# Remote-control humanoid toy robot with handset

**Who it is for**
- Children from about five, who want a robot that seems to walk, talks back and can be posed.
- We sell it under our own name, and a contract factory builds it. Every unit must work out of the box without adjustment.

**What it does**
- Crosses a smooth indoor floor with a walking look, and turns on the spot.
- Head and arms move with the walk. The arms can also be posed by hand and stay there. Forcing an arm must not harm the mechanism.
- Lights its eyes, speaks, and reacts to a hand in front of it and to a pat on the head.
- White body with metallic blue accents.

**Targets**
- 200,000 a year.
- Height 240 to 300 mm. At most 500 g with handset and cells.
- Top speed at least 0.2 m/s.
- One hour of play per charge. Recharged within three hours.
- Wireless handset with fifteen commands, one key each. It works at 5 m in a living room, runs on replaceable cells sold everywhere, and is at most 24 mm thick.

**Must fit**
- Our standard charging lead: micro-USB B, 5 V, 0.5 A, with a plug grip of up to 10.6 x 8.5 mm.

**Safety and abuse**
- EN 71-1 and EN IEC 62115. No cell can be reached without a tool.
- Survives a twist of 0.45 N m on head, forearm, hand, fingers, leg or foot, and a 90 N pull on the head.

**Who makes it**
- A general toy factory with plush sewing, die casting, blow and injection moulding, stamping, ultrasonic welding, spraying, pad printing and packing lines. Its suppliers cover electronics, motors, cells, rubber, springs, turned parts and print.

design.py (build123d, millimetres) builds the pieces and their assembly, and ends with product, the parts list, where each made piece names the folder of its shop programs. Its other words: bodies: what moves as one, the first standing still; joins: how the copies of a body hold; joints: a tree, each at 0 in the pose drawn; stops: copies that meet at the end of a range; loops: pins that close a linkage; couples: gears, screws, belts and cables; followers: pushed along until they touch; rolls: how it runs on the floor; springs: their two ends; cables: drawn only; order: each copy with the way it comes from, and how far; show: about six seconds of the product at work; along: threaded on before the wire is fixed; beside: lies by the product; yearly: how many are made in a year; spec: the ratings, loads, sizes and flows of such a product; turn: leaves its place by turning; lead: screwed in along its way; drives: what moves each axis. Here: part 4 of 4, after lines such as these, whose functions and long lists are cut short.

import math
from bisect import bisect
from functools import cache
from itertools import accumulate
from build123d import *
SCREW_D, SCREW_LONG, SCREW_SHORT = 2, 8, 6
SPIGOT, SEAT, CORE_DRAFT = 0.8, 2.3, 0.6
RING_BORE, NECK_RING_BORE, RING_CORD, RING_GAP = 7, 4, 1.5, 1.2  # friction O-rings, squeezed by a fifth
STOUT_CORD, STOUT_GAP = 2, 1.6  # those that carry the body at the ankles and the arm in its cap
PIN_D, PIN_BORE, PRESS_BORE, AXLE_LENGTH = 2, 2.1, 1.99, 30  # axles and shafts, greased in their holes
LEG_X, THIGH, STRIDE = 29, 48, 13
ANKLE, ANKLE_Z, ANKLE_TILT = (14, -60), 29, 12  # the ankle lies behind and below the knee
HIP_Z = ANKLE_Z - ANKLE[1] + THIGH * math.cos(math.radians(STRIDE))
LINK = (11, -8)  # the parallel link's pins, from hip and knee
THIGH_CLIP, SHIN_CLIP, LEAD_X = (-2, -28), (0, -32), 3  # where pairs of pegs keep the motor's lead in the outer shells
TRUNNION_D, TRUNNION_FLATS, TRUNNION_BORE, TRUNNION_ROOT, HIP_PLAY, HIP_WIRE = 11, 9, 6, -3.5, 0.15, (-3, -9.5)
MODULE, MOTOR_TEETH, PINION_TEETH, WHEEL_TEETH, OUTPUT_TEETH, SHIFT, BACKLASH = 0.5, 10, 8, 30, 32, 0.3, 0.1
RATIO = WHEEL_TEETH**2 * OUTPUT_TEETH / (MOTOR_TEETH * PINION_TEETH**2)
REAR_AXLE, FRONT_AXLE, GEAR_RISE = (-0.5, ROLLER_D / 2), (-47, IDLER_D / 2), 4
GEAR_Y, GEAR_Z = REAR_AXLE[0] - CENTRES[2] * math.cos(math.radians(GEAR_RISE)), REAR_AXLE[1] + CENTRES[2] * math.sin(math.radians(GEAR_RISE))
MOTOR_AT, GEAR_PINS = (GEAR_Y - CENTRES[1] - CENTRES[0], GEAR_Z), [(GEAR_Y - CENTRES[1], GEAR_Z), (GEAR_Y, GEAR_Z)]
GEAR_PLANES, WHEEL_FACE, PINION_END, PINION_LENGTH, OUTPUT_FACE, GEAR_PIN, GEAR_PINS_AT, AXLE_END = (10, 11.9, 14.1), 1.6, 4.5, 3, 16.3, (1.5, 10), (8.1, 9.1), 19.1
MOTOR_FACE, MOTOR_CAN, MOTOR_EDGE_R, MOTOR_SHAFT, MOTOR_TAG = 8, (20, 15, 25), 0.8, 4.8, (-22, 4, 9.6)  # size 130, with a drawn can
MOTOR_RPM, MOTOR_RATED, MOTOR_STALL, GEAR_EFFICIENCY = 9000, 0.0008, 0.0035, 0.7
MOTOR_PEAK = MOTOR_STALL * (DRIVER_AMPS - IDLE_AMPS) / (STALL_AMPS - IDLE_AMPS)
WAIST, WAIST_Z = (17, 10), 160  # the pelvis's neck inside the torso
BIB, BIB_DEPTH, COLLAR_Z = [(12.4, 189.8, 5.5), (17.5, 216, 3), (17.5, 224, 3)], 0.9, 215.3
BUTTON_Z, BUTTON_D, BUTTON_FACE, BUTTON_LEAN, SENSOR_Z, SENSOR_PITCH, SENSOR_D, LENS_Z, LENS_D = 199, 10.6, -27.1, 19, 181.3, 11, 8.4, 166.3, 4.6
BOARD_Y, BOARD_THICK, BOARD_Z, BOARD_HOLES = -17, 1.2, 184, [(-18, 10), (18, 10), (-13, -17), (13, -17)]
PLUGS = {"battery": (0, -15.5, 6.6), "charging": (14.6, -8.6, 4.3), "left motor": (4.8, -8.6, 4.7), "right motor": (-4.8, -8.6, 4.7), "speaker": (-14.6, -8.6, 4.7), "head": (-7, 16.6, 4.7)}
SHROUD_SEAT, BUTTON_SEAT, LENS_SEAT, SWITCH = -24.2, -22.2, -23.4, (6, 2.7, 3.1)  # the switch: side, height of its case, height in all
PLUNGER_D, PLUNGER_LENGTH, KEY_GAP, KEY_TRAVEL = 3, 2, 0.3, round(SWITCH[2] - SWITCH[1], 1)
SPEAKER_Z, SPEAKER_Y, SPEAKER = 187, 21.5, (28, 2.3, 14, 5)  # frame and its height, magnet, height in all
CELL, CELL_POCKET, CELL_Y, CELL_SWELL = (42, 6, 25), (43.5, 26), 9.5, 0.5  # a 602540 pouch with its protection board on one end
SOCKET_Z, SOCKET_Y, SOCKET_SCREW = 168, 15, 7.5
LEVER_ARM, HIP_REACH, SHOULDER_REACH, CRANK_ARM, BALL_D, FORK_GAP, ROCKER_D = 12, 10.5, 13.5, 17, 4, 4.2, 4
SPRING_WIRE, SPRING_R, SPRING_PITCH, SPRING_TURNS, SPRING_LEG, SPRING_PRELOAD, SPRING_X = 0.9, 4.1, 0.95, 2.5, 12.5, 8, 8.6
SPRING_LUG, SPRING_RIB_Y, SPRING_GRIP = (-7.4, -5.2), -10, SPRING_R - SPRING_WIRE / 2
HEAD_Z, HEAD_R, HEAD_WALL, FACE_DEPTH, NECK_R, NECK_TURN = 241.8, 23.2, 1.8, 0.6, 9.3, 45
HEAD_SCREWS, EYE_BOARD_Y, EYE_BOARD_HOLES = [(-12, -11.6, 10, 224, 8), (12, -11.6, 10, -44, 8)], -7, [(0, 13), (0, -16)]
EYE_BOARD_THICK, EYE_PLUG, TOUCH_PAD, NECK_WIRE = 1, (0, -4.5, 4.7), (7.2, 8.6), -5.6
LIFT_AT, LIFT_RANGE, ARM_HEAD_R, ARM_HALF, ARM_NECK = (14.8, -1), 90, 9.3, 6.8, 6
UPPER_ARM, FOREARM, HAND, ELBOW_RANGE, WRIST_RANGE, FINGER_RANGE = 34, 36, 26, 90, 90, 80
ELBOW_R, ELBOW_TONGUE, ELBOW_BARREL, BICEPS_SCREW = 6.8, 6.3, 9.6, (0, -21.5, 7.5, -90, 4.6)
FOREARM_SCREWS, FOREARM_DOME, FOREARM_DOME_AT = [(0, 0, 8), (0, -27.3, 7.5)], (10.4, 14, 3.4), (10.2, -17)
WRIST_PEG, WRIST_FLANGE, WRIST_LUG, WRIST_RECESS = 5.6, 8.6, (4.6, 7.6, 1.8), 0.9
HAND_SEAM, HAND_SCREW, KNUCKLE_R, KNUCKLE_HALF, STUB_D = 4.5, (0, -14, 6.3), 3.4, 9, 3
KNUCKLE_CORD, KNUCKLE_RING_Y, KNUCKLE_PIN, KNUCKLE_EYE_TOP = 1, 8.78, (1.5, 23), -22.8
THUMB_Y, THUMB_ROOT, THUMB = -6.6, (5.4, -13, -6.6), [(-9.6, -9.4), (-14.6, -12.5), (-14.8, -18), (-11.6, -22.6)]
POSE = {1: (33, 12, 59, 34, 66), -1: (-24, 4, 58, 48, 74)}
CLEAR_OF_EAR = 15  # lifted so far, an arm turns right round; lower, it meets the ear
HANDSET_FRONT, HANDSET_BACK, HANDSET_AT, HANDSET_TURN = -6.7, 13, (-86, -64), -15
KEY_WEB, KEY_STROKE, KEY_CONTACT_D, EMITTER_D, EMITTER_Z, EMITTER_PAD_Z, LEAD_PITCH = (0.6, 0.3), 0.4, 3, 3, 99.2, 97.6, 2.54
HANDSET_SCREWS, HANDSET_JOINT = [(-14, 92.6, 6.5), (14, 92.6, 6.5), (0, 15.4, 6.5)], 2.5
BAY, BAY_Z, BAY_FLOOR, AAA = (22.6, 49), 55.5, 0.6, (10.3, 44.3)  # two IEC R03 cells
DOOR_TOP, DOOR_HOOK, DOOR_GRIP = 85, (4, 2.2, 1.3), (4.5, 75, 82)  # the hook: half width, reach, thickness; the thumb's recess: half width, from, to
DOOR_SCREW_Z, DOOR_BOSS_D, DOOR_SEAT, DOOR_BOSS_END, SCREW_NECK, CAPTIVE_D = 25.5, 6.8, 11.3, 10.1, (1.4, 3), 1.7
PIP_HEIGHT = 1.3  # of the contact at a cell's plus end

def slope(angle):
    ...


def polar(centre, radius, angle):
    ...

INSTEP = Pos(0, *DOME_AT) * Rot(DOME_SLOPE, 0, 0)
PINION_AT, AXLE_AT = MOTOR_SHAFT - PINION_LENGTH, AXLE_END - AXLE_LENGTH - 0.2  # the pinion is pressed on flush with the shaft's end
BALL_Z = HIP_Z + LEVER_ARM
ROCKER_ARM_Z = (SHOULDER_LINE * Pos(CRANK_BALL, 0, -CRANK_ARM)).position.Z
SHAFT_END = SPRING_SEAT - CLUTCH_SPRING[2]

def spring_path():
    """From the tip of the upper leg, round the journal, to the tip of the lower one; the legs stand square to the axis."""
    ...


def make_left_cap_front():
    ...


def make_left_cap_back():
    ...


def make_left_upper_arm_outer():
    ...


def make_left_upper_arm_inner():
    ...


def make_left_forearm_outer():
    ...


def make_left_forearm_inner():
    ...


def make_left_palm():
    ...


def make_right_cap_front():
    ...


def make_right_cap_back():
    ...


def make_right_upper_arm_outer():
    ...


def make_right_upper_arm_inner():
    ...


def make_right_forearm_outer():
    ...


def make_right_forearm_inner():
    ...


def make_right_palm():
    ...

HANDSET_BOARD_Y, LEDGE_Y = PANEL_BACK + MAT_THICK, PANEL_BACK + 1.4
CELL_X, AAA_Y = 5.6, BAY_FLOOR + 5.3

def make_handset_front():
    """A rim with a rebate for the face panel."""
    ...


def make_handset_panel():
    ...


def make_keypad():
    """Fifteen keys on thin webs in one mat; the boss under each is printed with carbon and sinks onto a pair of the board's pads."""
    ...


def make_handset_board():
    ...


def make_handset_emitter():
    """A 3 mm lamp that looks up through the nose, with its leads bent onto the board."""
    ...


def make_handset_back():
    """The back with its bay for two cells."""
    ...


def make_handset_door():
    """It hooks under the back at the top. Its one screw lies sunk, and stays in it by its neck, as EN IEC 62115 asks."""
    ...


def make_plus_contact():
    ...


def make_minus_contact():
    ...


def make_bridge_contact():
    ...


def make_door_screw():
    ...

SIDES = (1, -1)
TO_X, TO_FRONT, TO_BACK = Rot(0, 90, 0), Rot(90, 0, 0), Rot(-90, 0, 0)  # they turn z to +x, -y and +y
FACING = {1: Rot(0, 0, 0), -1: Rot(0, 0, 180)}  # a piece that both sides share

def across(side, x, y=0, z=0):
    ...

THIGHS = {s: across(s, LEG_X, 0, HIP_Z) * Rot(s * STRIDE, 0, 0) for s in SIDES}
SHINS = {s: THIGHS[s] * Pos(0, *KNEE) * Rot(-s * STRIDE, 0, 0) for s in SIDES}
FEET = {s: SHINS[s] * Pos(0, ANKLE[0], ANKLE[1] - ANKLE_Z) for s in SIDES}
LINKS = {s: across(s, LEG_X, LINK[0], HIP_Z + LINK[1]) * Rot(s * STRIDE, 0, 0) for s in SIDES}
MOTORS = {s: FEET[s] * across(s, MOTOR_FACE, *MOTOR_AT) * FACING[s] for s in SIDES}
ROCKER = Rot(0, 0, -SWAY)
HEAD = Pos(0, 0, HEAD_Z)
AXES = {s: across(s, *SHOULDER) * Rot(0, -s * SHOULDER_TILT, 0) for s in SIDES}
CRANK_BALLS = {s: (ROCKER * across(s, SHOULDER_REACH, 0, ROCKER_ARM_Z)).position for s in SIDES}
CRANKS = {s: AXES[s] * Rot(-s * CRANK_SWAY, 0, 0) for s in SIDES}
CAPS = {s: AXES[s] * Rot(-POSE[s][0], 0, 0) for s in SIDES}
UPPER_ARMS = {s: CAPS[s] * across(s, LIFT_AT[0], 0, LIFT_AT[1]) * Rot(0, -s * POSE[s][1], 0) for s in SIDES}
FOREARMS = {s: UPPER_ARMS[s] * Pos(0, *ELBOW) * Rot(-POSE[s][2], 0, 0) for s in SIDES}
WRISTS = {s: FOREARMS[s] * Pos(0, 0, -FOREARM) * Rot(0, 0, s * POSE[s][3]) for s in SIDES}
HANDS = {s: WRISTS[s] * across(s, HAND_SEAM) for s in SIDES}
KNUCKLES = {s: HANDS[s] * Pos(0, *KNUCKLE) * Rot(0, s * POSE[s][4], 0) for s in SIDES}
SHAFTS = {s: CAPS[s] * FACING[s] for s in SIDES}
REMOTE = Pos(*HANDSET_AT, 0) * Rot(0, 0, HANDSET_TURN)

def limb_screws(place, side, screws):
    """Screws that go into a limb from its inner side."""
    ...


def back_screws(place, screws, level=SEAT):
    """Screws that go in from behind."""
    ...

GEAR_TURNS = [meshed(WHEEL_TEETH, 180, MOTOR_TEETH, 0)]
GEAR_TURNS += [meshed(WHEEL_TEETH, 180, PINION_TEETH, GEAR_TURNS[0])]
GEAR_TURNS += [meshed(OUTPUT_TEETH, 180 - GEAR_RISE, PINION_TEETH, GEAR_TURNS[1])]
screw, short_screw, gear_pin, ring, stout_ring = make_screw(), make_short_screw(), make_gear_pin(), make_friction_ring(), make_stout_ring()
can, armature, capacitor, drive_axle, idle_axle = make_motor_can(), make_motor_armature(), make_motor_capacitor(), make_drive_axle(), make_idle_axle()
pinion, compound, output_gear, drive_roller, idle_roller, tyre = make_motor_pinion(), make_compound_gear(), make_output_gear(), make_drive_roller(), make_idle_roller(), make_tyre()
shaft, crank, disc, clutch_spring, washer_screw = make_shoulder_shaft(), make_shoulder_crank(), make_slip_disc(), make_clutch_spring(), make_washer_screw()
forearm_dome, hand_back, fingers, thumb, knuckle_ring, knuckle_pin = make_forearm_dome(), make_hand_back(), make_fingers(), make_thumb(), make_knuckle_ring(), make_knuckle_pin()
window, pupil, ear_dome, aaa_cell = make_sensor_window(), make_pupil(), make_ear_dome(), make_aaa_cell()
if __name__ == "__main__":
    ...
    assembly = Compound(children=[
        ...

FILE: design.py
        *[MOTORS[s] * Pos(PINION_AT, 0, 0) * pinion for s in SIDES],  # Motor pinion
        *[FEET[s] * across(s, x, *at) * Rot(turn, 0, 0) * FACING[s] * compound for s in SIDES for x, at, turn in zip(GEAR_PLANES, GEAR_PINS, GEAR_TURNS)],  # Compound gear
        *[FEET[s] * across(s, x, *at) * FACING[s] * TO_X * gear_pin for s in SIDES for x, at in zip(GEAR_PINS_AT, GEAR_PINS)],  # Gear pin
        *[FEET[s] * Pos(0, *REAR_AXLE) * Rot(GEAR_TURNS[2], 0, 0) * FACING[s] * output_gear for s in SIDES],  # Output gear
        *[FEET[s] * across(s, AXLE_AT, *REAR_AXLE) * FACING[s] * TO_X * drive_axle for s in SIDES],  # Drive axle
        *[FEET[s] * Pos(0, *REAR_AXLE) * drive_roller for s in SIDES],  # Drive roller
        *[FEET[s] * Pos(0, *REAR_AXLE) * tyre for s in SIDES],  # Tyre
        *[FEET[s] * Pos(0, *FRONT_AXLE) * idle_roller for s in SIDES],  # Idle roller
        *[FEET[s] * Pos(-AXLE_LENGTH / 2, *FRONT_AXLE) * TO_X * idle_axle for s in SIDES],  # Idle axle
        *[SHAFTS[s] * shaft for s in SIDES],  # Shoulder shaft
        *[CRANKS[s] * FACING[s] * crank for s in SIDES],  # Shoulder crank
        *[SHAFTS[s] * disc for s in SIDES],  # Slip disc
        *[SHAFTS[s] * Pos(SHAFT_END, 0, 0) * TO_X * clutch_spring for s in SIDES],  # Clutch spring
        *[SHAFTS[s] * Pos(SHAFT_END, 0, 0) * Rot(0, -90, 0) * washer_screw for s in SIDES],  # Clutch screw
        CAPS[1] * make_left_cap_front(),  # Left cap front-1
        CAPS[1] * make_left_cap_back(),  # Left cap back-1
        CAPS[-1] * make_right_cap_front(),  # Right cap front-1
        CAPS[-1] * make_right_cap_back(),  # Right cap back-1

        *[CAPS[s] * across(s, LIFT_AT[0], SEAT, LIFT_AT[1]) * TO_BACK * screw for s in SIDES],  # Cap screw
        *[UPPER_ARMS[s] * Pos(0, ARM_HALF + STOUT_GAP / 2, 0) * TO_BACK * stout_ring for s in SIDES],  # Lift friction ring
        UPPER_ARMS[1] * make_left_upper_arm_outer(),  # Left upper arm outer-1
        UPPER_ARMS[1] * make_left_upper_arm_inner(),  # Left upper arm inner-1
        UPPER_ARMS[-1] * make_right_upper_arm_outer(),  # Right upper arm outer-1
        UPPER_ARMS[-1] * make_right_upper_arm_inner(),  # Right upper arm inner-1
        *[place * screw for s in SIDES for place in limb_screws(UPPER_ARMS[s], s, [BICEPS_SCREW])],  # Upper arm screw
        FOREARMS[1] * make_left_forearm_outer(),  # Left forearm outer-1
        FOREARMS[1] * make_left_forearm_inner(),  # Left forearm inner-1
        FOREARMS[-1] * make_right_forearm_outer(),  # Right forearm outer-1
        FOREARMS[-1] * make_right_forearm_inner(),  # Right forearm inner-1
        *[place * screw for s in SIDES for place in limb_screws(FOREARMS[s], s, FOREARM_SCREWS)],  # Forearm screw
        *[FOREARMS[s] * FACING[s] * Pos(FOREARM_DOME_AT[0], 0, FOREARM_DOME_AT[1]) * TO_X * Rot(0, 0, 90) * forearm_dome for s in SIDES],  # Forearm dome
        *[FOREARMS[s] * across(s, -ELBOW_TONGUE - RING_GAP / 2) * TO_X * ring for s in SIDES],  # Elbow friction ring
        *[WRISTS[s] * Pos(0, 0, WRIST_RECESS - RING_GAP / 2) * ring for s in SIDES],  # Wrist friction ring
        *[HANDS[s] * FACING[s] * hand_back for s in SIDES],  # Hand back
        HANDS[1] * make_left_palm(),  # Left palm-1
        HANDS[-1] * make_right_palm(),  # Right palm-1
        *[place * screw for s in SIDES for place in limb_screws(HANDS[s], s, [HAND_SCREW])],  # Hand screw
        *[HANDS[s] * Pos(0, THUMB_Y, 0) * FACING[s] * thumb for s in SIDES],  # Thumb
        *[KNUCKLES[s] * fingers for s in SIDES],  # Fingers
        *[KNUCKLES[s] * Pos(0, KNUCKLE_RING_Y, 0) * TO_BACK * knuckle_ring for s in SIDES],  # Knuckle friction ring
        *[HANDS[s] * Pos(0, -KNUCKLE_PIN[1] / 2, -HAND) * TO_BACK * knuckle_pin for s in SIDES],  # Knuckle pin
        REMOTE * make_handset_front(),  # Handset front-1
        REMOTE * make_handset_panel(),  # Handset panel-1
        REMOTE * make_keypad(),  # Keypad-1
        REMOTE * Pos(0, HANDSET_BOARD_Y + BOARD_THICK, 0) * TO_FRONT * make_handset_board(),  # Handset board-1
        REMOTE * Pos(0, 0, EMITTER_Z) * make_handset_emitter(),  # Handset emitter-1
        REMOTE * make_handset_back(),  # Handset back-1
        REMOTE * make_handset_door(),  # Handset door-1
        *[place * screw for place in back_screws(REMOTE, HANDSET_SCREWS, HANDSET_JOINT + SEAT)],  # Handset screw
        REMOTE * Pos(0, DOOR_SEAT, DOOR_SCREW_Z) * TO_BACK * make_door_screw(),  # Door screw-1
        REMOTE * Pos(CELL_X, BAY_FLOOR, BAY_Z + BAY[1] / 2) * make_plus_contact(),  # Plus contact-1
        REMOTE * Pos(-CELL_X, BAY_FLOOR, BAY_Z + BAY[1] / 2) * make_minus_contact(),  # Minus contact-1
        REMOTE * Pos(0, BAY_FLOOR, BAY_Z - BAY[1] / 2) * Rot(0, 180, 0) * make_bridge_contact(),  # Bridge contact-1
        *[REMOTE * across(s, CELL_X, AAA_Y, BAY_Z) * Rot(0, 90 - 90 * s, 0) * Pos(0, 0, BAY[1] / 2 - PIP_HEIGHT - AAA[1]) * aaa_cell for s in SIDES],  # Handset cell
    ])


# ---------------------------------------------------------------- the product

WHITE, BLUE, BLACK, NATURAL = "#f3f3f1 plastic", "#1b9cc6 paint", "#0c0d10 plastic", "#ece8dc plastic"
SIDE_NAMES, ACETAL = {1: "left", -1: "right"}, "acetal (POM)"
X, Y, Z = (1, 0, 0), (0, 1, 0), (0, 0, 1)


def point(place, x=0, y=0, z=0):
    return [round(v, 3) for v in (place * Pos(x, y, z)).position]


def heading(place, way, sign=1):
    return [round(sign * v, 5) for v in (place * Pos(way)).position - place.position]


def made(material, finish, *names):
    return {name: {"folder": name.lower().replace(" ", "_"), "material": material, "finish": finish} for name in names}


def handed(*names):
    return [f"{hand} {name}" for name in names for hand in ("Left", "Right")]


def bought(what, *names, **more):
    return {name: {"bought": what, **more} for name in names}


def copies(side, *names):
    """That side's copies: a name in small letters is a handed piece, and (name, n) stands n times on each side."""
    out = []
    for name, count in (n if isinstance(n, tuple) else (n, 1) for n in names):
        out += [f"{SIDE_NAMES[side].title()} {name}-1"] if name.islower() else [f"{name}-{k + 1 + count * (side < 0)}" for k in range(count)]
    return out


def numbered(name, count):
    return [f"{name}-{k + 1}" for k in range(count)]


def put(what, way=None, travel=30):
    return {"put": [what] if isinstance(what, str) else what, **({"from": list(way), "travel": travel} if way else {})}


def group(name, *steps):
    return {"group": name, "steps": list(steps)}


def hinge(name, on, moves, at, axis, span=None, **more):
    return {"name": name, "type": "hinge", "on": on, "moves": moves, "at": at, "axis": list(axis), **({"range": [round(v, 1) for v in span]} if span else {}), **more}


def key_slide(name, moves, travel, **more):
    return {"name": name, "type": "slide", "on": "torso", "moves": moves, "at": [0, BUTTON_SEAT, BUTTON_Z], "axis": list(Y), "range": [0, travel], **more}


def side_bodies(s):
    bodies = {"thigh": ["thigh outer", "thigh inner", "thigh plate", ("Thigh screw", 2), "Hip lever", "Hip screw"], "link": ["Parallel link"],
              "shin": ["shin outer", "shin inner", ("Shin screw", 3), "Knee trim ring", "Link pin"],
              "foot": ["foot outer", "foot inner", ("Foot screw", 2), "Ankle trim ring", ("Ankle friction ring", 2), "Instep dome", "gear case", "gear lid", ("Gear lid screw", 2), ("Gear pin", 2), "Motor", "Motor capacitor", "Idle axle"],
              "armature": ["Motor armature", "Motor pinion"], "roller": ["Drive axle", "Output gear", "Drive roller", "Tyre"], "idler": ["Idle roller"], "crank": ["Shoulder crank"],
              "cap": ["cap front", "cap back", "Cap screw", "Lift friction ring", "Shoulder shaft", "Slip disc", "Clutch spring", "Clutch screw"],
              "upper arm": ["upper arm outer", "upper arm inner", "Upper arm screw"],
              "forearm": ["forearm outer", "forearm inner", ("Forearm screw", 2), "Forearm dome", "Elbow friction ring", "Wrist friction ring"],
              "hand": ["Hand back", "palm", "Hand screw", "Thumb", "Knuckle pin"], "fingers": ["Fingers", "Knuckle friction ring"]}
    gears = {f"{SIDE_NAMES[s]} {which} gear": [gear] for which, gear in zip(("first", "second"), copies(s, ("Compound gear", 2)))}
    return {**{f"{SIDE_NAMES[s]} {name}": copies(s, *parts) for name, parts in bodies.items()}, **gears}


def side_joins(s):
    pairs = [("thigh plate", "thigh outer", "glue"), ("Knee trim ring", "shin outer", "glue"), ("Ankle trim ring", "foot outer", "glue"), ("Instep dome", "foot outer", "glue"),
             ("Forearm dome", "forearm outer", "glue"), ("Thumb", "palm", "glue"), ("Motor pinion", "Motor armature", "press"), ("Output gear", "Drive axle", "press"),
             ("Drive roller", "Drive axle", "press"), ("Tyre", "Drive roller", "press"), ("Motor capacitor", "Motor", "solder"), ("Knuckle pin", "Hand back", "press")]
    return [*([*copies(s, a, b), how] for a, b, how in pairs), *([pin, *copies(s, "gear case"), "press"] for pin in copies(s, ("Gear pin", 2))),
            [*copies(s, "Ear dome"), "Head front-1", "glue"], [*copies(s, "Pupil"), "Eye diffuser-1", "glue"]]


def side_joints(s):
    n, (_, lift, elbow, wrist, fingers) = SIDE_NAMES[s], POSE[s]
    stride, in_foot = sorted((0, -2 * s * STRIDE)), lambda at: point(FEET[s], 0, *at)
    return [hinge(f"{n} hip", "torso", f"{n} thigh", point(THIGHS[s]), X, stride, lifted=True),
            hinge(f"{n} knee", f"{n} thigh", f"{n} shin", point(SHINS[s]), (-1, 0, 0), stride, lifted=True),
            hinge(f"{n} link", "torso", f"{n} link", point(LINKS[s]), X),
            hinge(f"{n} ankle", f"{n} shin", f"{n} foot", in_foot((0, ANKLE_Z)), X, (-ANKLE_TILT, ANKLE_TILT), lifted=True, holds_by=copies(s, ("Ankle friction ring", 2), "shin inner")[1:]),
            *(hinge(f"{n} {name}", f"{n} foot", f"{n} {name}", in_foot(at), X) for name, at in zip(("roller", "idler", "armature", "first gear", "second gear"), (REAR_AXLE, FRONT_AXLE, MOTOR_AT, *GEAR_PINS))),
            hinge(f"{n} sway", "torso", f"{n} crank", point(AXES[s]), heading(AXES[s], X, -1)),
            hinge(f"{n} shoulder", f"{n} crank", f"{n} cap", point(AXES[s]), heading(AXES[s], X, -1), holds_by=copies(s, "Slip disc", "Shoulder crank"), after={f"{n} lift": CLEAR_OF_EAR - lift}),
            hinge(f"{n} lift", f"{n} cap", f"{n} upper arm", point(UPPER_ARMS[s]), heading(CAPS[s], Y, -s), (-lift, LIFT_RANGE - lift), holds_by=copies(s, "Lift friction ring", "upper arm outer")),
            hinge(f"{n} elbow", f"{n} upper arm", f"{n} forearm", point(FOREARMS[s]), heading(FOREARMS[s], X, -1), (-elbow, ELBOW_RANGE - elbow), holds_by=copies(s, "Elbow friction ring", "upper arm inner")),
            hinge(f"{n} wrist", f"{n} forearm", f"{n} hand", point(WRISTS[s]), heading(WRISTS[s], Z, s), (-WRIST_RANGE - wrist, WRIST_RANGE - wrist), holds_by=copies(s, "Wrist friction ring", "palm")),
            hinge(f"{n} fingers", f"{n} hand", f"{n} fingers", point(KNUCKLES[s]), heading(HANDS[s], Y, s), (-fingers, FINGER_RANGE - fingers), holds_by=copies(s, "Knuckle friction ring", "Hand back"))]


def side_stops(s):
    spans = {joint["name"]: joint.get("range") for joint in side_joints(s)}
    meet = {"hip": [[*copies(s, "thigh inner"), "Link rod-1"]] * 2, "knee": [[*copies(s, "thigh inner"), "Link rod-1"]] * 2, "ankle": [copies(s, "foot outer", "shin outer")] * 2,
            "lift": [copies(s, "upper arm inner", "cap front"), copies(s, "upper arm outer", "cap front")],
            "elbow": [copies(s, "forearm outer", "upper arm outer")] * 2, "wrist": [copies(s, "palm", "forearm inner"), copies(s, "palm", "forearm outer")],
            "fingers": [copies(s, "Fingers", "Hand back"), copies(s, "Fingers", "palm")]}
    return [{"joint": (joint := f"{SIDE_NAMES[s]} {name}"), "at": spans[joint][end], "between": pairs[end]} for name, pairs in meet.items() for end in (0, 1)]


def in_fork(body, fork, at_rest, ball_at_rest, ball_now):
    """A ball of the rocker in a fork, along which it creeps as the rocker turns."""
    creep = ball_now - (fork * at_rest.inverse() * Pos(ball_at_rest)).position
    return {"type": "slot", "between": [body, "rocker"], "at": point(Pos(ball_now)), "axis": heading(Pos(), Vector(heading(fork, Y)).cross(creep).normalized()), "along": heading(Pos(), creep.normalized())}


def side_loops(s):
    n, hip_ball = SIDE_NAMES[s], across(s, HIP_REACH, 0, BALL_Z)
    return [{"between": [f"{n} link", f"{n} shin"], "at": point(SHINS[s], 0, *LINK), "axis": list(X)},
            in_fork(f"{n} thigh", THIGHS[s], across(s, LEG_X, 0, HIP_Z), hip_ball.position, (ROCKER * hip_ball).position),
            in_fork(f"{n} crank", CRANKS[s], AXES[s], Vector(s * SHOULDER_REACH, 0, ROCKER_ARM_Z), CRANK_BALLS[s])]


def side_couples(s):
    train = copies(s, "Motor pinion", ("Compound gear", 2), "Output gear")
    shafts = [f"{SIDE_NAMES[s]} {name}" for name in ("armature", "first gear", "second gear", "roller")]
    ratios = (WHEEL_TEETH / MOTOR_TEETH, WHEEL_TEETH / PINION_TEETH, OUTPUT_TEETH / PINION_TEETH)
    return [{"follows": shafts[k], "drive": shafts[k + 1], "ratio": -ratios[k], "between": train[k:k + 2]} for k in (2, 1, 0)]


def leg_steps(s):
    """The leg is built in its outer shells. The motor's lead is laid in them while they are open, and its plug passed through the inner thigh."""
    n, out, inward, c = SIDE_NAMES[s], (s, 0, 0), (-s, 0, 0), lambda *names: copies(s, *names)
    (first, second), (outer_ring, inner_ring) = c(("Compound gear", 2)), c(("Ankle friction ring", 2))
    return [group(f"{n} roller", put(c("Drive roller")), put(c("Tyre"), out)),
            group(f"{n} axle", put(c("Drive axle")), put(f"@{n} roller", inward), put(c("Output gear"), out)),
            group(f"{n} motor", put(c("Motor", "Motor armature")), put(c("Motor pinion"), out), put(c("Motor capacitor"), Z)),
            group(f"{n} drive", put(c("gear case")), put(c(("Gear pin", 2)), out), put(f"@{n} motor", inward, 40), put(first, out), put(second, out),
                  put(f"@{n} axle", (0, *(round(v, 3) for v in polar((0, 0), 1, -GEAR_RISE)))), put(c("gear lid"), out), put(c(("Gear lid screw", 2)), out)),
            group(f"{n} calf", put(c("shin outer")), put(c("Knee trim ring"), out), put(c("Link pin"), inward)),
            group(f"{n} outer thigh", put(c("thigh outer")), put(c("thigh plate"), out)),
            group(f"{n} inner thigh", put(c("thigh inner")), put(c("Hip lever"), inward), put(c("Hip screw"), out)),
            group(f"{n} leg", put(c("foot outer")), put(c("Ankle trim ring"), out), put(f"@{n} drive", inward, 45), put(c("Idle axle"), inward, 35), put(c("Idle roller"), inward), put(outer_ring, inward),
                  put(f"@{n} calf", inward, 45), put(f"@{n} outer thigh", inward, 45), put(c("Parallel link"), inward), *([put("Link rod-1", inward)] if s == 1 else []),
                  put(f"@{n} inner thigh", inward, 75), put(c(("Thigh screw", 2)), inward), put(c("shin inner"), inward), put(c(("Shin screw", 3)), inward),
                  put(inner_ring, inward), put(c("foot inner"), inward), put(c(("Foot screw", 2)), inward), put(c("Instep dome"), heading(INSTEP, Z), 10))]


def arm_steps(s):
    n, c = SIDE_NAMES[s], lambda *names: copies(s, *names)
    palm, inward, front, back, axis = heading(HANDS[s], X, -s), heading(FOREARMS[s], X, -s), heading(CAPS[s], Y, -1), heading(CAPS[s], Y), heading(CAPS[s], X, -s)
    return [group(f"{n} fingers", put(c("Fingers")), put(c("Knuckle friction ring"), heading(HANDS[s], Y), 10)),
            group(f"{n} palm", put(c("palm")), put(c("Thumb"), palm)),
            group(f"{n} hand", put(c("Hand back")), put(f"@{n} fingers", palm), put(c("Knuckle pin"), heading(HANDS[s], Y, -1)), put(f"@{n} palm", palm), put(c("Hand screw"), palm, 9),
                  put(c("Wrist friction ring"), heading(WRISTS[s], Z), 10)),
            group(f"{n} upper arm", put(c("upper arm outer")), put(c("upper arm inner"), inward), put(c("Upper arm screw"), inward)),
            group(f"{n} arm", put(c("forearm outer")), put(c("Forearm dome"), heading(FOREARMS[s], X, s)), put(f"@{n} hand", inward), put(f"@{n} upper arm", inward), put(c("Elbow friction ring"), inward), put(c("forearm inner"), inward), put(c(("Forearm screw", 2)), inward),
                  put(c("cap front"), front), put(c("Shoulder shaft"), back), put(c("Lift friction ring"), back), put(c("cap back"), back), put(c("Cap screw"), back),
                  *(put(c(name), axis) for name in ("Shoulder crank", "Slip disc", "Clutch spring", "Clutch screw")))]


HOOK_TURN, DOOR_TURN = 28, 25  # an arm and the handset's door are swung in by so much


def hook_arm(s):
    """The crank's channel is set on the rocker's ball, and the arm swung down into the chest's bearing."""
    return {**put(f"@{SIDE_NAMES[s]} arm"), "turn": {"at": point(Pos(CRANK_BALLS[s])), "axis": heading(AXES[s], X, -1), "angle": HOOK_TURN},
            "path": [heading(CRANKS[s] * Rot(-HOOK_TURN, 0, 0), Z, 6), [0, 60, 0]]}


def lead(colour, d, *stations):
    """A wire through (body, place, x, y, z) stations."""
    spots = [Vector(point(*station[1:])) for station in stations]
    ways = [(spots[min(k + 1, len(spots) - 1)] - spots[max(k - 1, 0)]).normalized() for k in range(len(spots))]
    return {"d": d, "finish": f"{colour} rubber", "through": [[station[0], point(Pos(at)), heading(Pos(), way)] for station, at, way in zip(stations, spots, ways)]}


def at_plug(name, shift=0.0):
    """The last two stations of a wire that ends in a plug of the main board."""
    (x, z, height), back = PLUGS[name], BOARD_Y + BOARD_THICK
    return [("torso", Pos(), x + shift, back + height + rise, BOARD_Z + z) for rise in (2, 0)]


def motor_lead(s, k, colour):
    """From the motor's tag through the open ankle, the shin's clip, the knee's tongue and the thigh's clip, past the hip and up the waist; k is 1 or -1."""
    n, o = SIDE_NAMES[s], 0.42 * k
    stations = [("foot", FEET[s], MOTOR_FACE + MOTOR_TAG[0], MOTOR_AT[0] + k * (MOTOR_TAG[1] + 0.2), GEAR_Z + MOTOR_TAG[2] + 1), ("foot", FEET[s], -9.5 + o, -24.5 + 2 * k, 24.6), ("foot", FEET[s], -3 + o, -14, 27),
                *(("shin", SHINS[s], LEAD_X + o, *at) for at in ((4, -50), (SHIN_CLIP[0], SHIN_CLIP[1] - 4), SHIN_CLIP, (SHIN_CLIP[0] + 1, SHIN_CLIP[1] + 6), (5, -17))),
                *(("thigh", THIGHS[s], LEAD_X + o, *at) for at in ((1.6, -THIGH - 11.2), (-1.6, -THIGH - 7.8), (-4.4, -THIGH - 1), (THIGH_CLIP[0], THIGH_CLIP[1] - 5), THIGH_CLIP)),
                ("thigh", THIGHS[s], 1.5 + o, -2.2, -21), ("thigh", THIGHS[s], -3, -3 + o, -13), ("thigh", THIGHS[s], -8, HIP_WIRE[0] + o, HIP_WIRE[1] - 0.3),
                *(("torso", Pos(), *at) for at in ((16.5, -2.6 + o, HIP_Z + HIP_WIRE[1]), (13, -3.6 + o, HIP_Z + HIP_WIRE[1] + 0.3), (11.5 + o, -10, HIP_Z - 4), (11.5 + o, -11.5, HIP_Z + 13), (11.5 + o, -6.5, WAIST_Z),
                                                  (10 + o, -6.5, WAIST_Z + 7), (6 + o, -7.2, WAIST_Z + 12)))]
    return lead(colour, 0.8, *((body if body == "torso" else f"{n} {body}", place, s * x, y, z) for body, place, x, y, z in stations), *at_plug(f"{n} motor", s * 0.62 * k))


def inside(*spots):
    return [("torso", Pos(), *at) for at in spots]


# The leads of the back shell are 90 to 100 long, so that it stands 60 off the chest while they are plugged in; their slack is folded under the cover's shelf
BACK_LEADS = {"battery": [(-CELL[0] / 2, CELL_Y + CELL[1] / 2, 179), (-24.8, 11.5, 177.5), (-25.2, 6, 174.2), (-21, 3.5, 173.3), (-10, 5, 173.3), (4, 5, 173.3), (16, 3.4, 173.3), (22.6, 0, 173.5), (19.4, -3.8, 173), (11, -3, 170), (4, -4.2, 167.6)],
              "speaker": [(-7, SPEAKER_Y - SPEAKER[1] - 0.3, 178), (-6.6, 17.6, 176.4), (-5.6, 16.4, 173.2), (-3.5, 12.4, 171.6), (2, 11, 170.4), (6, 8.5, 170), (3, 5.4, 170), (-4, 5.4, 170), (-8, 8, 169.6), (-12.5, 11, 169.4), (-16, 7.5, 169.4),
                          (-12.5, 3.6, 169.6), (-7, 2.8, 170), (-4.6, -0.4, 170), (-7.5, -3.2, 170), (-13, -1, 170.4), (-17, -2, 171.6), (-16, -5.4, 173.6)],
              "charging": [(2.5, SOCKET_Y, SOCKET_Z), (3.2, 12.8, 166.8), (7, 12.2, 165.4), (12.6, 12.2, 165.4), (15.6, 9.8, 165.4), (12.6, 7.4, 165.6), (0, 8.6, 165.6), (-12, 9.8, 165.6), (-15.6, 7, 165.6), (-12, 4.2, 165.6), (0, 4.6, 165.6),
                           (10, 4.6, 165.6), (15, 2, 165.8), (16, -3, 167.5), (15.5, -6, 172)]}


def back_lead(name, d, k, colour, pitch):
    """The wire of one of them that lies k places from the middle."""
    return lead(colour, d, *inside(*((x, y, z + k * (d + 0.05)) for x, y, z in BACK_LEADS[name])), *at_plug(name, k * pitch))


def cell_wire(k, colour):
    """From a contact's tag to the handset's board, with a loop beside the bay that lets the open shells lie side by side for soldering."""
    tag = BAY_Z + BAY[1] / 2
    way = [(CELL_X, -1.7, tag - 0.5), (6.6, -1.8, tag - 1.7), (9.8, -1.7, tag - 3), (13.8, -1.2, 74), (14.4, 0, 66), (14.4, 0.5, 56), (15.8, 3, 52), (17.4, 4.5, 56), (17.8, 3, 66), (17, 0, 76), (13, -1.5, tag + 1), (8.5, -1.7, tag + 1.2), (CELL_X, HANDSET_BOARD_Y + BOARD_THICK, tag + 0.8)]
    return lead(colour, 0.7, *(("torso", REMOTE, k * x, y, z) for x, y, z in way))


def head_lead(k, colour):
    """One of the four wires from the eye board's plug down the hollow neck."""
    pin, x, y = 1.25 * (k - 1.5), 0.38 * (k // 2 * 2 - 1), 0.38 * (k % 2 * 2 - 1)
    way = [(pin, EYE_BOARD_Y + EYE_PLUG[2], EYE_PLUG[1]), (pin - 1, 2, EYE_PLUG[1] - 3), (x - 4.6, y + 1.5, -15), (NECK_WIRE + x, y, -24), (NECK_WIRE + x, y, -32)]
    return lead(colour, 0.7, *(("head", HEAD, *at) for at in way), *inside((PLUGS["head"][0] + 0.7 * pin + 0.6, -2.2, 203.6)), *at_plug("head", pin))


POLES = ((1, "red"), (-1, "black"))
KEY_PRESS, STEP = round(KEY_GAP + KEY_TRAVEL, 1), round(2 * THIGH * math.sin(math.radians(STRIDE)), 1)  # the body gains a step while one foot stands
BACKWARD, FORWARD = Y, (0, -1, 0)
KEY_SIDE, DOOR_SIDE = heading(REMOTE, Y, -1), heading(REMOTE, Y)

product = {
    "name": "Remote-control toy robot with handset",
    "yearly": 200000,
    "pieces": {
        **made("ABS", WHITE, "Torso front", "Torso back", "Pelvis front", "Pelvis back", "Head front", "Head back", "Hand back", "Fingers", "Thumb", "Handset front", "Handset panel", "Handset back", "Handset door", "Cell cover",
               *handed("thigh outer", "thigh inner", "shin outer", "shin inner", "foot outer", "foot inner", "gear case", "gear lid", "upper arm outer", "upper arm inner", "forearm outer", "forearm inner", "palm")),
        **made("ABS", BLUE, "Ear dome", "Forearm dome", "Instep dome", *handed("cap front", "cap back", "thigh plate")),
        **{name: {"folder": "trim_ring", "material": "ABS", "finish": BLUE} for name in ("Knee trim ring", "Ankle trim ring")},
        **made("PC", "clear", "Power button"),
        **made("ABS", BLACK, "Pupil", "Sensor shroud"),
        **made("PC", BLACK, "Visor", "Sensor window", "Receiver lens"),
        **made("PC", "#3fe6ee plastic", "Eye diffuser"),
        **made(ACETAL, NATURAL, "Parallel link", "Hip lever", "Shoulder crank", "Compound gear", "Drive roller"),
        **made("PA6", NATURAL, "Rocker", "Shoulder shaft", "Slip disc", "Motor pinion", "Output gear"),
        **made(ACETAL, BLACK, "Idle roller"),
        **made("TPE", "black rubber", "Tyre"),
        **made("silicone", "#2f93bd plastic", "Keypad"),
        **made("spring steel", "steel", "Clutch spring", "Centring spring"),
        **made("FR4", "green", "Main board", "Eye board", "Handset board"),
        **bought("TAPPING 2x8", "Torso screw", "Pelvis screw", "Head screw", "Thigh screw", "Hip screw", "Shin screw", "Foot screw", "Cap screw", "Upper arm screw", "Forearm screw", "Hand screw", "Handset screw"),
        **bought("TAPPING 2x6", "Board screw", "Socket screw", "Cover screw", "Eye board screw", "Gear lid screw"),
        **bought("captive tapping screw 2 x 8 with neck 1.4 x 3", "Door screw", material="steel", finish="zinc steel", threads=[{"male": True, "d": SCREW_D, "pitch": -0.8, "from": [0, 0, -SCREW_NECK[1]], "to": [0, 0, -SCREW_LONG]}]),
        **bought("washer-head tapping screw 2 x 6", "Clutch screw", material="steel", finish="zinc steel", threads=[{"male": True, "d": SCREW_D, "pitch": -0.8, "from": [0, 0, 0], "to": [0, 0, -SCREW_SHORT]}]),
        **bought("knurled toy axle 2 x 30", "Drive axle", material="steel", finish="nickel"),
        **bought("ISO2338 2x30", "Idle axle"),
        **bought("ISO2338 1.5x10", "Gear pin"),
        **bought("ISO2338 3x16", "Link pin"),
        **bought("knurled toy hinge pin 1.5 x 23", "Knuckle pin", material="steel", finish="nickel"),
        **bought("hardened and ground shaft 3 x 65, 58 HRC", "Link rod", material="hardened shaft steel", finish="steel"),
        **bought("ORING 7x2", "Ankle friction ring", "Lift friction ring"),
        **bought("ORING 7x1.5", "Elbow friction ring", "Wrist friction ring"),
        **bought("ORING 4x1.5", "Neck ring"),
        **bought("ORING 3x1", "Knuckle friction ring", finish="white rubber"),
        **bought("DC motor size 130, 3.7 V 1.5 W, 9000 rpm, knurled shaft 4.8 long", "Motor", material="steel", finish="zinc steel", grams=12),
        **bought("DC motor size 130, 3.7 V 1.5 W, 9000 rpm, knurled shaft 4.8 long", "Motor armature", material="steel", finish="steel", grams=5),
        **bought("ceramic capacitor 100 nF 50 V", "Motor capacitor", material="ceramic", finish="#c98a3c plastic", grams=0.1),
        **bought("tactile switch 6 x 6 x 3.1, 50 mA", "Power switch", "Switch plunger", material="plastic", finish="black plastic", grams=0.1),
        **bought("speaker 28 mm, 8 ohm 0.5 W", "Speaker", material="steel", finish="zinc steel", grams=6),
        **bought("lithium polymer cell 602540, 3.7 V 0.6 Ah, with protection board and thermistor", "Battery", material="aluminium", finish="aluminium", grams=13),
        **bought("double-sided foam tape 1 mm", "Cell pad", material="foam", finish="black rubber", grams=0.05),
        **bought("micro-USB B charging socket on carrier, 5 V 1 A", "Charging socket", material="steel", finish="nickel", grams=0.7),
        **bought("self-adhesive copper foil 0.1 mm", "Touch foil", material="copper", finish="copper", grams=0.15),
        **bought("infrared LED 3 mm, 940 nm, 50 mA, 20 mW/sr", "Handset emitter", material="plastic", finish="clear", grams=0.1),
        **bought("AAA battery contact with pip and solder tag, nickel-plated steel", "Plus contact", material="steel", finish="nickel", grams=0.3),
        **bought("AAA battery contact with coil spring and solder tag, nickel-plated spring steel", "Minus contact", material="spring steel", finish="nickel", grams=0.4, flexible=True),
        **bought("AAA twin battery contact with pip and coil spring, nickel-plated spring steel", "Bridge contact", material="spring steel", finish="nickel", grams=0.6, flexible=True),
        **bought("CELL AAA", "Handset cell"),
    },
    "bodies": {"torso": ["Torso front-1"], "rocker": ["Rocker-1"], "button": ["Power button-1"], "plunger": ["Switch plunger-1"], **side_bodies(1), **side_bodies(-1),
               "head": ["Head front-1", "Head back-1", "Visor-1", "Eye diffuser-1", "Eye board-1", "Touch foil-1", "Neck ring-1", *(c for name in ("Pupil", "Ear dome", "Eye board screw", "Head screw") for c in numbered(name, 2))]},
    "joins": [*side_joins(1), *side_joins(-1), ["Power switch-1", "Main board-1", "solder"], ["Speaker-1", "Torso back-1", "glue"], ["Cell pad-1", "Speaker-1", "glue"], ["Battery-1", "Cell pad-1", "glue"],
              ["Touch foil-1", "Head front-1", "glue"], ["Receiver lens-1", "Torso front-1", "glue"], ["Handset emitter-1", "Handset board-1", "solder"],
              *([window, "Sensor shroud-1", "glue"] for window in numbered("Sensor window", 3))],
    "joints": [*side_joints(1), *side_joints(-1), hinge("rocker", "torso", "rocker", [0, 0, BALL_Z], Z),
               hinge("neck", "rocker", "head", [0, 0, COLLAR_Z], Z, (-NECK_TURN, NECK_TURN), holds_by=["Neck ring-1", "Rocker-1"]),
               key_slide("power key", "button", KEY_PRESS, holds_by="hand"), key_slide("switch", "plunger", KEY_TRAVEL)],
    "followers": [{"joint": "switch", "between": ["Switch plunger-1", "Power button-1"], "toward": -1}],
    "stops": [*side_stops(1), *side_stops(-1), *({"joint": "neck", "at": s * NECK_TURN, "between": ["Head back-1", "Torso back-1"]} for s in SIDES),
              {"joint": "power key", "at": 0, "between": ["Power button-1", "Torso front-1"]}, {"joint": "power key", "at": KEY_PRESS, "between": ["Power button-1", "Power switch-1"]}],
    "loops": [*side_loops(1), *side_loops(-1)],
    "couples": [*side_couples(1), *side_couples(-1)],
    "springs": [{"copy": "Centring spring-1", "from": ["torso", point(Pos(0, 0, HIP_Z), SPRING_X, SPRING_RIB_Y - 1, SPRING_GRIP)],
                 "to": ["left thigh", point(THIGHS[1], (spring_path()[2] @ 0).X - LEG_X, sum(SPRING_LUG) / 2, -SPRING_GRIP)]}],
    "rolls": {"along": list(FORWARD), "wheels": [[f"{SIDE_NAMES[s]} {joint}", *copies(s, wheel)] for s in SIDES for joint, wheel in (("roller", "Tyre"), ("idler", "Idle roller"))]},
    "drives": [{"joint": f"{SIDE_NAMES[s]} roller", "by": copies(s, "Motor", "Motor armature"), "rated": round(MOTOR_RATED * RATIO * GEAR_EFFICIENCY, 3),
                "peak": round(MOTOR_PEAK * RATIO * GEAR_EFFICIENCY, 3), "speed": round(6 * MOTOR_RPM / RATIO), "brake": False} for s in SIDES],
    # Rails: 5 V 0.5 A from the micro-USB socket to the charger (J2), which gives the cell 0.3 A, watches its thermistor and lights a red lamp behind the power key.
    #   The controller sees these 5 V, and puts motors, sound and eyes to rest while they are there.
    #   3.7 V, 2 A at most, from the protected cell (BT1) to the motor driver, the amplifier, the eyes and the 3.3 V regulator.
    #   The peak is 2 x 0.6 A of motors, 0.15 A of sound, 0.035 A of eyes and 0.05 A at 3.3 V: 1.44 A. In play a motor takes 0.2 A, and the whole 0.54 A or 2 W.
    #   The handset runs on 3 V from two AAA cells, behind a MOSFET that blocks them if they are put in backwards.
    # Motors: a dual H-bridge feeds the left (J3) and the right one (J4) by two 28 AWG wires up each leg. Its shunts hold each to 0.6 A, so that a held motor
    #   takes 1.3 W of its rated 1.5; the controller reads them, and stops a motor that stays at the limit.
    # Speaker: the amplifier, by two wires from J5. Eyes and touch foil: four wires from J6 up the neck to the eye board.
    # The two emitters, the two receivers and the power key stand on the main board; the key and the handset's stop key put the driver to sleep.
    "cables": [*(motor_lead(s, k, colour) for s in SIDES for k, colour in POLES),
               *(back_lead("battery", 0.9, k, colour, 2) for k, colour in ((1, "red"), (0, "black"), (-1, "white"))),
               *(back_lead(name, d, k / 2, colour, pitch) for name, d, pitch in (("speaker", 0.7, 1.25), ("charging", 0.8, 1)) for k, colour in POLES),
               *(head_lead(k, colour) for k, colour in enumerate(("black", "green", "blue", "red"))),
               lead("yellow", 0.7, *(("head", HEAD, *at) for at in ((5, -3, 20.4), (5.5, 1, 18.4), (6.5, 4.5, 14), (7, 2, 9.6), (7.2, -3, 8.6), (TOUCH_PAD[0], EYE_BOARD_Y, TOUCH_PAD[1])))),
               *(cell_wire(k, colour) for k, colour in POLES)],
    "order": [*leg_steps(1), *leg_steps(-1), *arm_steps(1), *arm_steps(-1),
              group("eyes", put("Eye diffuser-1"), put(numbered("Pupil", 2), FORWARD), put("Visor-1", FORWARD)),
              group("head", put("Head front-1"), put("Touch foil-1", (0, 1, -0.3), 15), put("@eyes", BACKWARD), put("Eye board-1", BACKWARD), put(numbered("Eye board screw", 2), BACKWARD), put("Neck ring-1", BACKWARD),
                    put("Head back-1", BACKWARD), put(numbered("Head screw", 2), BACKWARD), *(put(copies(s, "Ear dome"), (s, 0, 0)) for s in SIDES)),
              group("legs", put("@left leg"), put("Centring spring-1", (-1, 0, 0), 10), put("@right leg", (-1, 0, 0), 50)),
              # With the legs in a stride, the rocker turns a little as its balls follow the slanting forks down
              group("hips", put("Pelvis front-1"), put("@legs", BACKWARD, 50), put("Pelvis back-1", BACKWARD, 50), put(numbered("Pelvis screw", 3), BACKWARD),
                    {**put("Rocker-1"), "path": [[0, 0, 5], [0, 0, 30]], "at": [0, 0, BALL_Z], "lead": -round(2 * math.pi * HIP_REACH / slope(STRIDE))}, put("@head", Z)),
              group("board", put("Main board-1"), put(["Power switch-1", "Switch plunger-1"], FORWARD)),
              group("sensors", put("Sensor shroud-1"), put(numbered("Sensor window", 3), BACKWARD)),
              group("chest", put("Torso front-1"), put(["Power button-1", "Receiver lens-1"], BACKWARD), put("@sensors", BACKWARD), put("@board", BACKWARD), put(numbered("Board screw", 4), BACKWARD)),
              group("back", put("Torso back-1"), *(put(name, FORWARD) for name in ("Speaker-1", "Cell pad-1", "Battery-1", "Charging socket-1", numbered("Socket screw", 2), "Cell cover-1", numbered("Cover screw", 2)))),
              group("handset back", put("Handset back-1"), put(["Plus contact-1", "Minus contact-1", "Bridge contact-1"], DOOR_SIDE)),
              group("sender", put("Handset board-1"), put("Handset emitter-1", DOOR_SIDE)),
              group("handset", put("Handset front-1"), put("Handset panel-1", KEY_SIDE), put("Keypad-1", DOOR_SIDE), put("@sender", DOOR_SIDE), put("@handset back", DOOR_SIDE), put(numbered("Handset screw", 3), DOOR_SIDE),
                    put(numbered("Handset cell", 2), DOOR_SIDE),
                    {**put("Handset door-1"), "turn": {"at": point(REMOTE, 0, HANDSET_BACK, DOOR_TOP), "axis": heading(REMOTE, X), "angle": DOOR_TURN}, "path": [heading(REMOTE * Rot(DOOR_TURN, 0, 0), Z, -3), heading(REMOTE, Y, 20)]},
                    put("Door screw-1", DOOR_SIDE)),
              # The chest lies on its face and takes all the rest
              put("@chest"), put("@hips", BACKWARD, 100), *(hook_arm(s) for s in SIDES), put("@back", BACKWARD, 60), put(numbered("Torso screw", 4), BACKWARD), put("@handset", Z)],
    "show": [{"move": {"power key": KEY_PRESS}, "seconds": 0.2}, {"light": True, "move": {"power key": 0}, "seconds": 0.2},
             *({"move": {"left hip": -2 * STRIDE * (k % 2), "roll": round(k * STEP, 1)}, "seconds": 0.7} for k in range(1, 5)),
             {"move": {"right shoulder": 120, "right lift": 30, "right elbow": -30, "right wrist": -60, "right fingers": -65, "left lift": 45, "left elbow": 25, "left fingers": -55, "left shoulder": -30, "left wrist": -40, "neck": -30}, "seconds": 1.2},
             {"move": {"right shoulder": 0, "right lift": 0, "right elbow": 0, "right wrist": 0, "right fingers": 0, "left lift": 0, "left elbow": 0, "left fingers": 0, "left shoulder": 0, "left wrist": 0, "neck": 0}, "seconds": 1},
             {"move": {"roll": 0}, "seconds": 1}],
    "beside": ["Handset back-1"],
    # The loads are a toy's tests of abuse: a twist of 0.45 N m and a pull of 90 N.
    "spec": {"size": [None, None, 265], "grams": 440, "volts": 3.7, "watts": 2, "run_hours": 1,
             "loads": [*({"joint": joint, "newton_metres": 0.45} for joint in ("neck", "left wrist", "left elbow", "left fingers", "left hip", "left knee", "left ankle")),
                       {"on": "Head front-1", "newtons": 90, "way": list(Z), "at": point(HEAD)}]},
}
